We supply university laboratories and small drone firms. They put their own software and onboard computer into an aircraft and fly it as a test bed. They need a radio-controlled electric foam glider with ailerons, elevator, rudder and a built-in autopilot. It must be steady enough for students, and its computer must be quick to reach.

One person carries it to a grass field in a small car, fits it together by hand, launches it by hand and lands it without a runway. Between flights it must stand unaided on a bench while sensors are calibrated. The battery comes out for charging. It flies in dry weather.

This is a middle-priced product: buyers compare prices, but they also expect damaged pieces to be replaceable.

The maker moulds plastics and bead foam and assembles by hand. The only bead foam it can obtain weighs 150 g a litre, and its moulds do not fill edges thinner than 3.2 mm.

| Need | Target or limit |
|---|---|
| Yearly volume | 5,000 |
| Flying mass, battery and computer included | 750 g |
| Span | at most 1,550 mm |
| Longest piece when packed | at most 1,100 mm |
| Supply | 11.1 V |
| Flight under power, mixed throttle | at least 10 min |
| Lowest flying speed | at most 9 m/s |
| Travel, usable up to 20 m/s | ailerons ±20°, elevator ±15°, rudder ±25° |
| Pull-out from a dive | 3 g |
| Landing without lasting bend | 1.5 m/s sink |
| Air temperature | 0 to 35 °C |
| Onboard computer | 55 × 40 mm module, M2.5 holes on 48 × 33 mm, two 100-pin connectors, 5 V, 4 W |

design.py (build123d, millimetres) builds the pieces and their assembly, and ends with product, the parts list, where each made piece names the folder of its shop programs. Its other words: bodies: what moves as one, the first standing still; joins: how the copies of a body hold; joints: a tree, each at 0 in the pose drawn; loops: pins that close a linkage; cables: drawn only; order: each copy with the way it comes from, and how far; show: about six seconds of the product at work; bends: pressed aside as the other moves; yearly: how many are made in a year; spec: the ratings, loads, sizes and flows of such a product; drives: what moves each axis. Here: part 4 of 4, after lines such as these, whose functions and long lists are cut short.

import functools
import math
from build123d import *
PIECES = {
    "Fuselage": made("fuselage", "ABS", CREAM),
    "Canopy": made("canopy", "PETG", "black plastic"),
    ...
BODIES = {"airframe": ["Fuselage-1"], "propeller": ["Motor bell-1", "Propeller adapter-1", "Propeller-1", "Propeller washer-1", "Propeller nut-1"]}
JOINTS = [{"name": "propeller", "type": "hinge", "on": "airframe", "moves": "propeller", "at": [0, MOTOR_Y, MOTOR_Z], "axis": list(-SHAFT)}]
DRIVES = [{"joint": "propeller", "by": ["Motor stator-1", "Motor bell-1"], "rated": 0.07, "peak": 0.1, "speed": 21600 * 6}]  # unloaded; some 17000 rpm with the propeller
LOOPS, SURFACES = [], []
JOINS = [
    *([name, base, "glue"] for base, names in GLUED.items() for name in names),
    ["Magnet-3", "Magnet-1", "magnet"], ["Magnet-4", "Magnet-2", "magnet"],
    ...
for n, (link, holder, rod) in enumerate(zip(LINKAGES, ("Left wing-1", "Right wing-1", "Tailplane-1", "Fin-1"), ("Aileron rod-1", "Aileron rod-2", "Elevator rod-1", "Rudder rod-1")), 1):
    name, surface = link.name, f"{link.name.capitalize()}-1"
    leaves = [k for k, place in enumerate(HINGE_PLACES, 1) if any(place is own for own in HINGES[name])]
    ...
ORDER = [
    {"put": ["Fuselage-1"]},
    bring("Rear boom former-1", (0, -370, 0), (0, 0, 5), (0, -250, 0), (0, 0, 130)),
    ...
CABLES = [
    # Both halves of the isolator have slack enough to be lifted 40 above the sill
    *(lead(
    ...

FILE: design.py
product = {
    "name": "Pusher glider",
    "yearly": 5000,
    "pieces": PIECES,
    "bodies": BODIES,
    "joins": JOINS,
    "joints": JOINTS,
    "loops": LOOPS,
    "bends": [["Elevator rod-1", "Guide tube-1"], ["Rudder rod-1", "Guide tube-2"]],
    "drives": DRIVES,
    # Rails and drivers:
    #   11.1 V, 30 A: battery -> XT60 plug (the isolator) -> speed controller -> MR30 plug -> motor (15 A steady, 21 A peak, no encoder or brake)
    #   5 V, 4 A: speed controller's switching supply -> its servo lead -> the header's middle row -> four servos (0.7 A stalled, 2.8 A together,
    #     each with its own driver and potentiometer); the ailerons' through the sockets at the wing roots
    #   5 V, 1.7 A at most: speed controller's input -> regulator, behind its own 3 A fuse -> port 1 (two ways a pole) -> the board's resettable 2 A fuse
    #     -> flight board, compute module, lamp and service socket (port 2), satellite puck with the compass (port 3), radio (port 4)
    # As in all model aircraft, no fuse lies in the pack's lead, so that a fault of the motor leaves the controls alive and the aircraft glides home.
    # A flight pack has no protection board: the speed controller cuts the motor when it stalls or at 3.2 V a cell, the flight board reads
    # the pack's voltage on port 1 and warns before that, and the pack is charged outside the aircraft, through its balance lead, which is not drawn
    # The pilot's throttle cut and the failsafe stop the motor; there is no stop button.
    "cables": CABLES,
    "order": ORDER,
    "show": [
        {"move": {"left aileron": 20, "right aileron": -20, "propeller": 360}, "seconds": 1},
        {"move": {"left aileron": -20, "right aileron": 20, "rudder": 25, "elevator": 15, "propeller": 1440}, "seconds": 1.5, "steady": True},
        {"move": {"left aileron": 0, "right aileron": 0, "rudder": -25, "propeller": 2520}, "seconds": 1.5, "steady": True},
        {"move": {"elevator": -15, "propeller": 3060}, "seconds": 0.75, "steady": True},
        {"move": {"rudder": 25, "propeller": 3600}, "seconds": 0.75, "steady": True},
        {"move": {"rudder": 0, "elevator": 0, "propeller": 3960}, "seconds": 0.5, "steady": True},
    ],
    "spec": {"grams": 750, "volts": 11.1, "loads": [{"joint": drive["joint"], "newton_metres": drive["peak"]} for drive in DRIVES]},
}
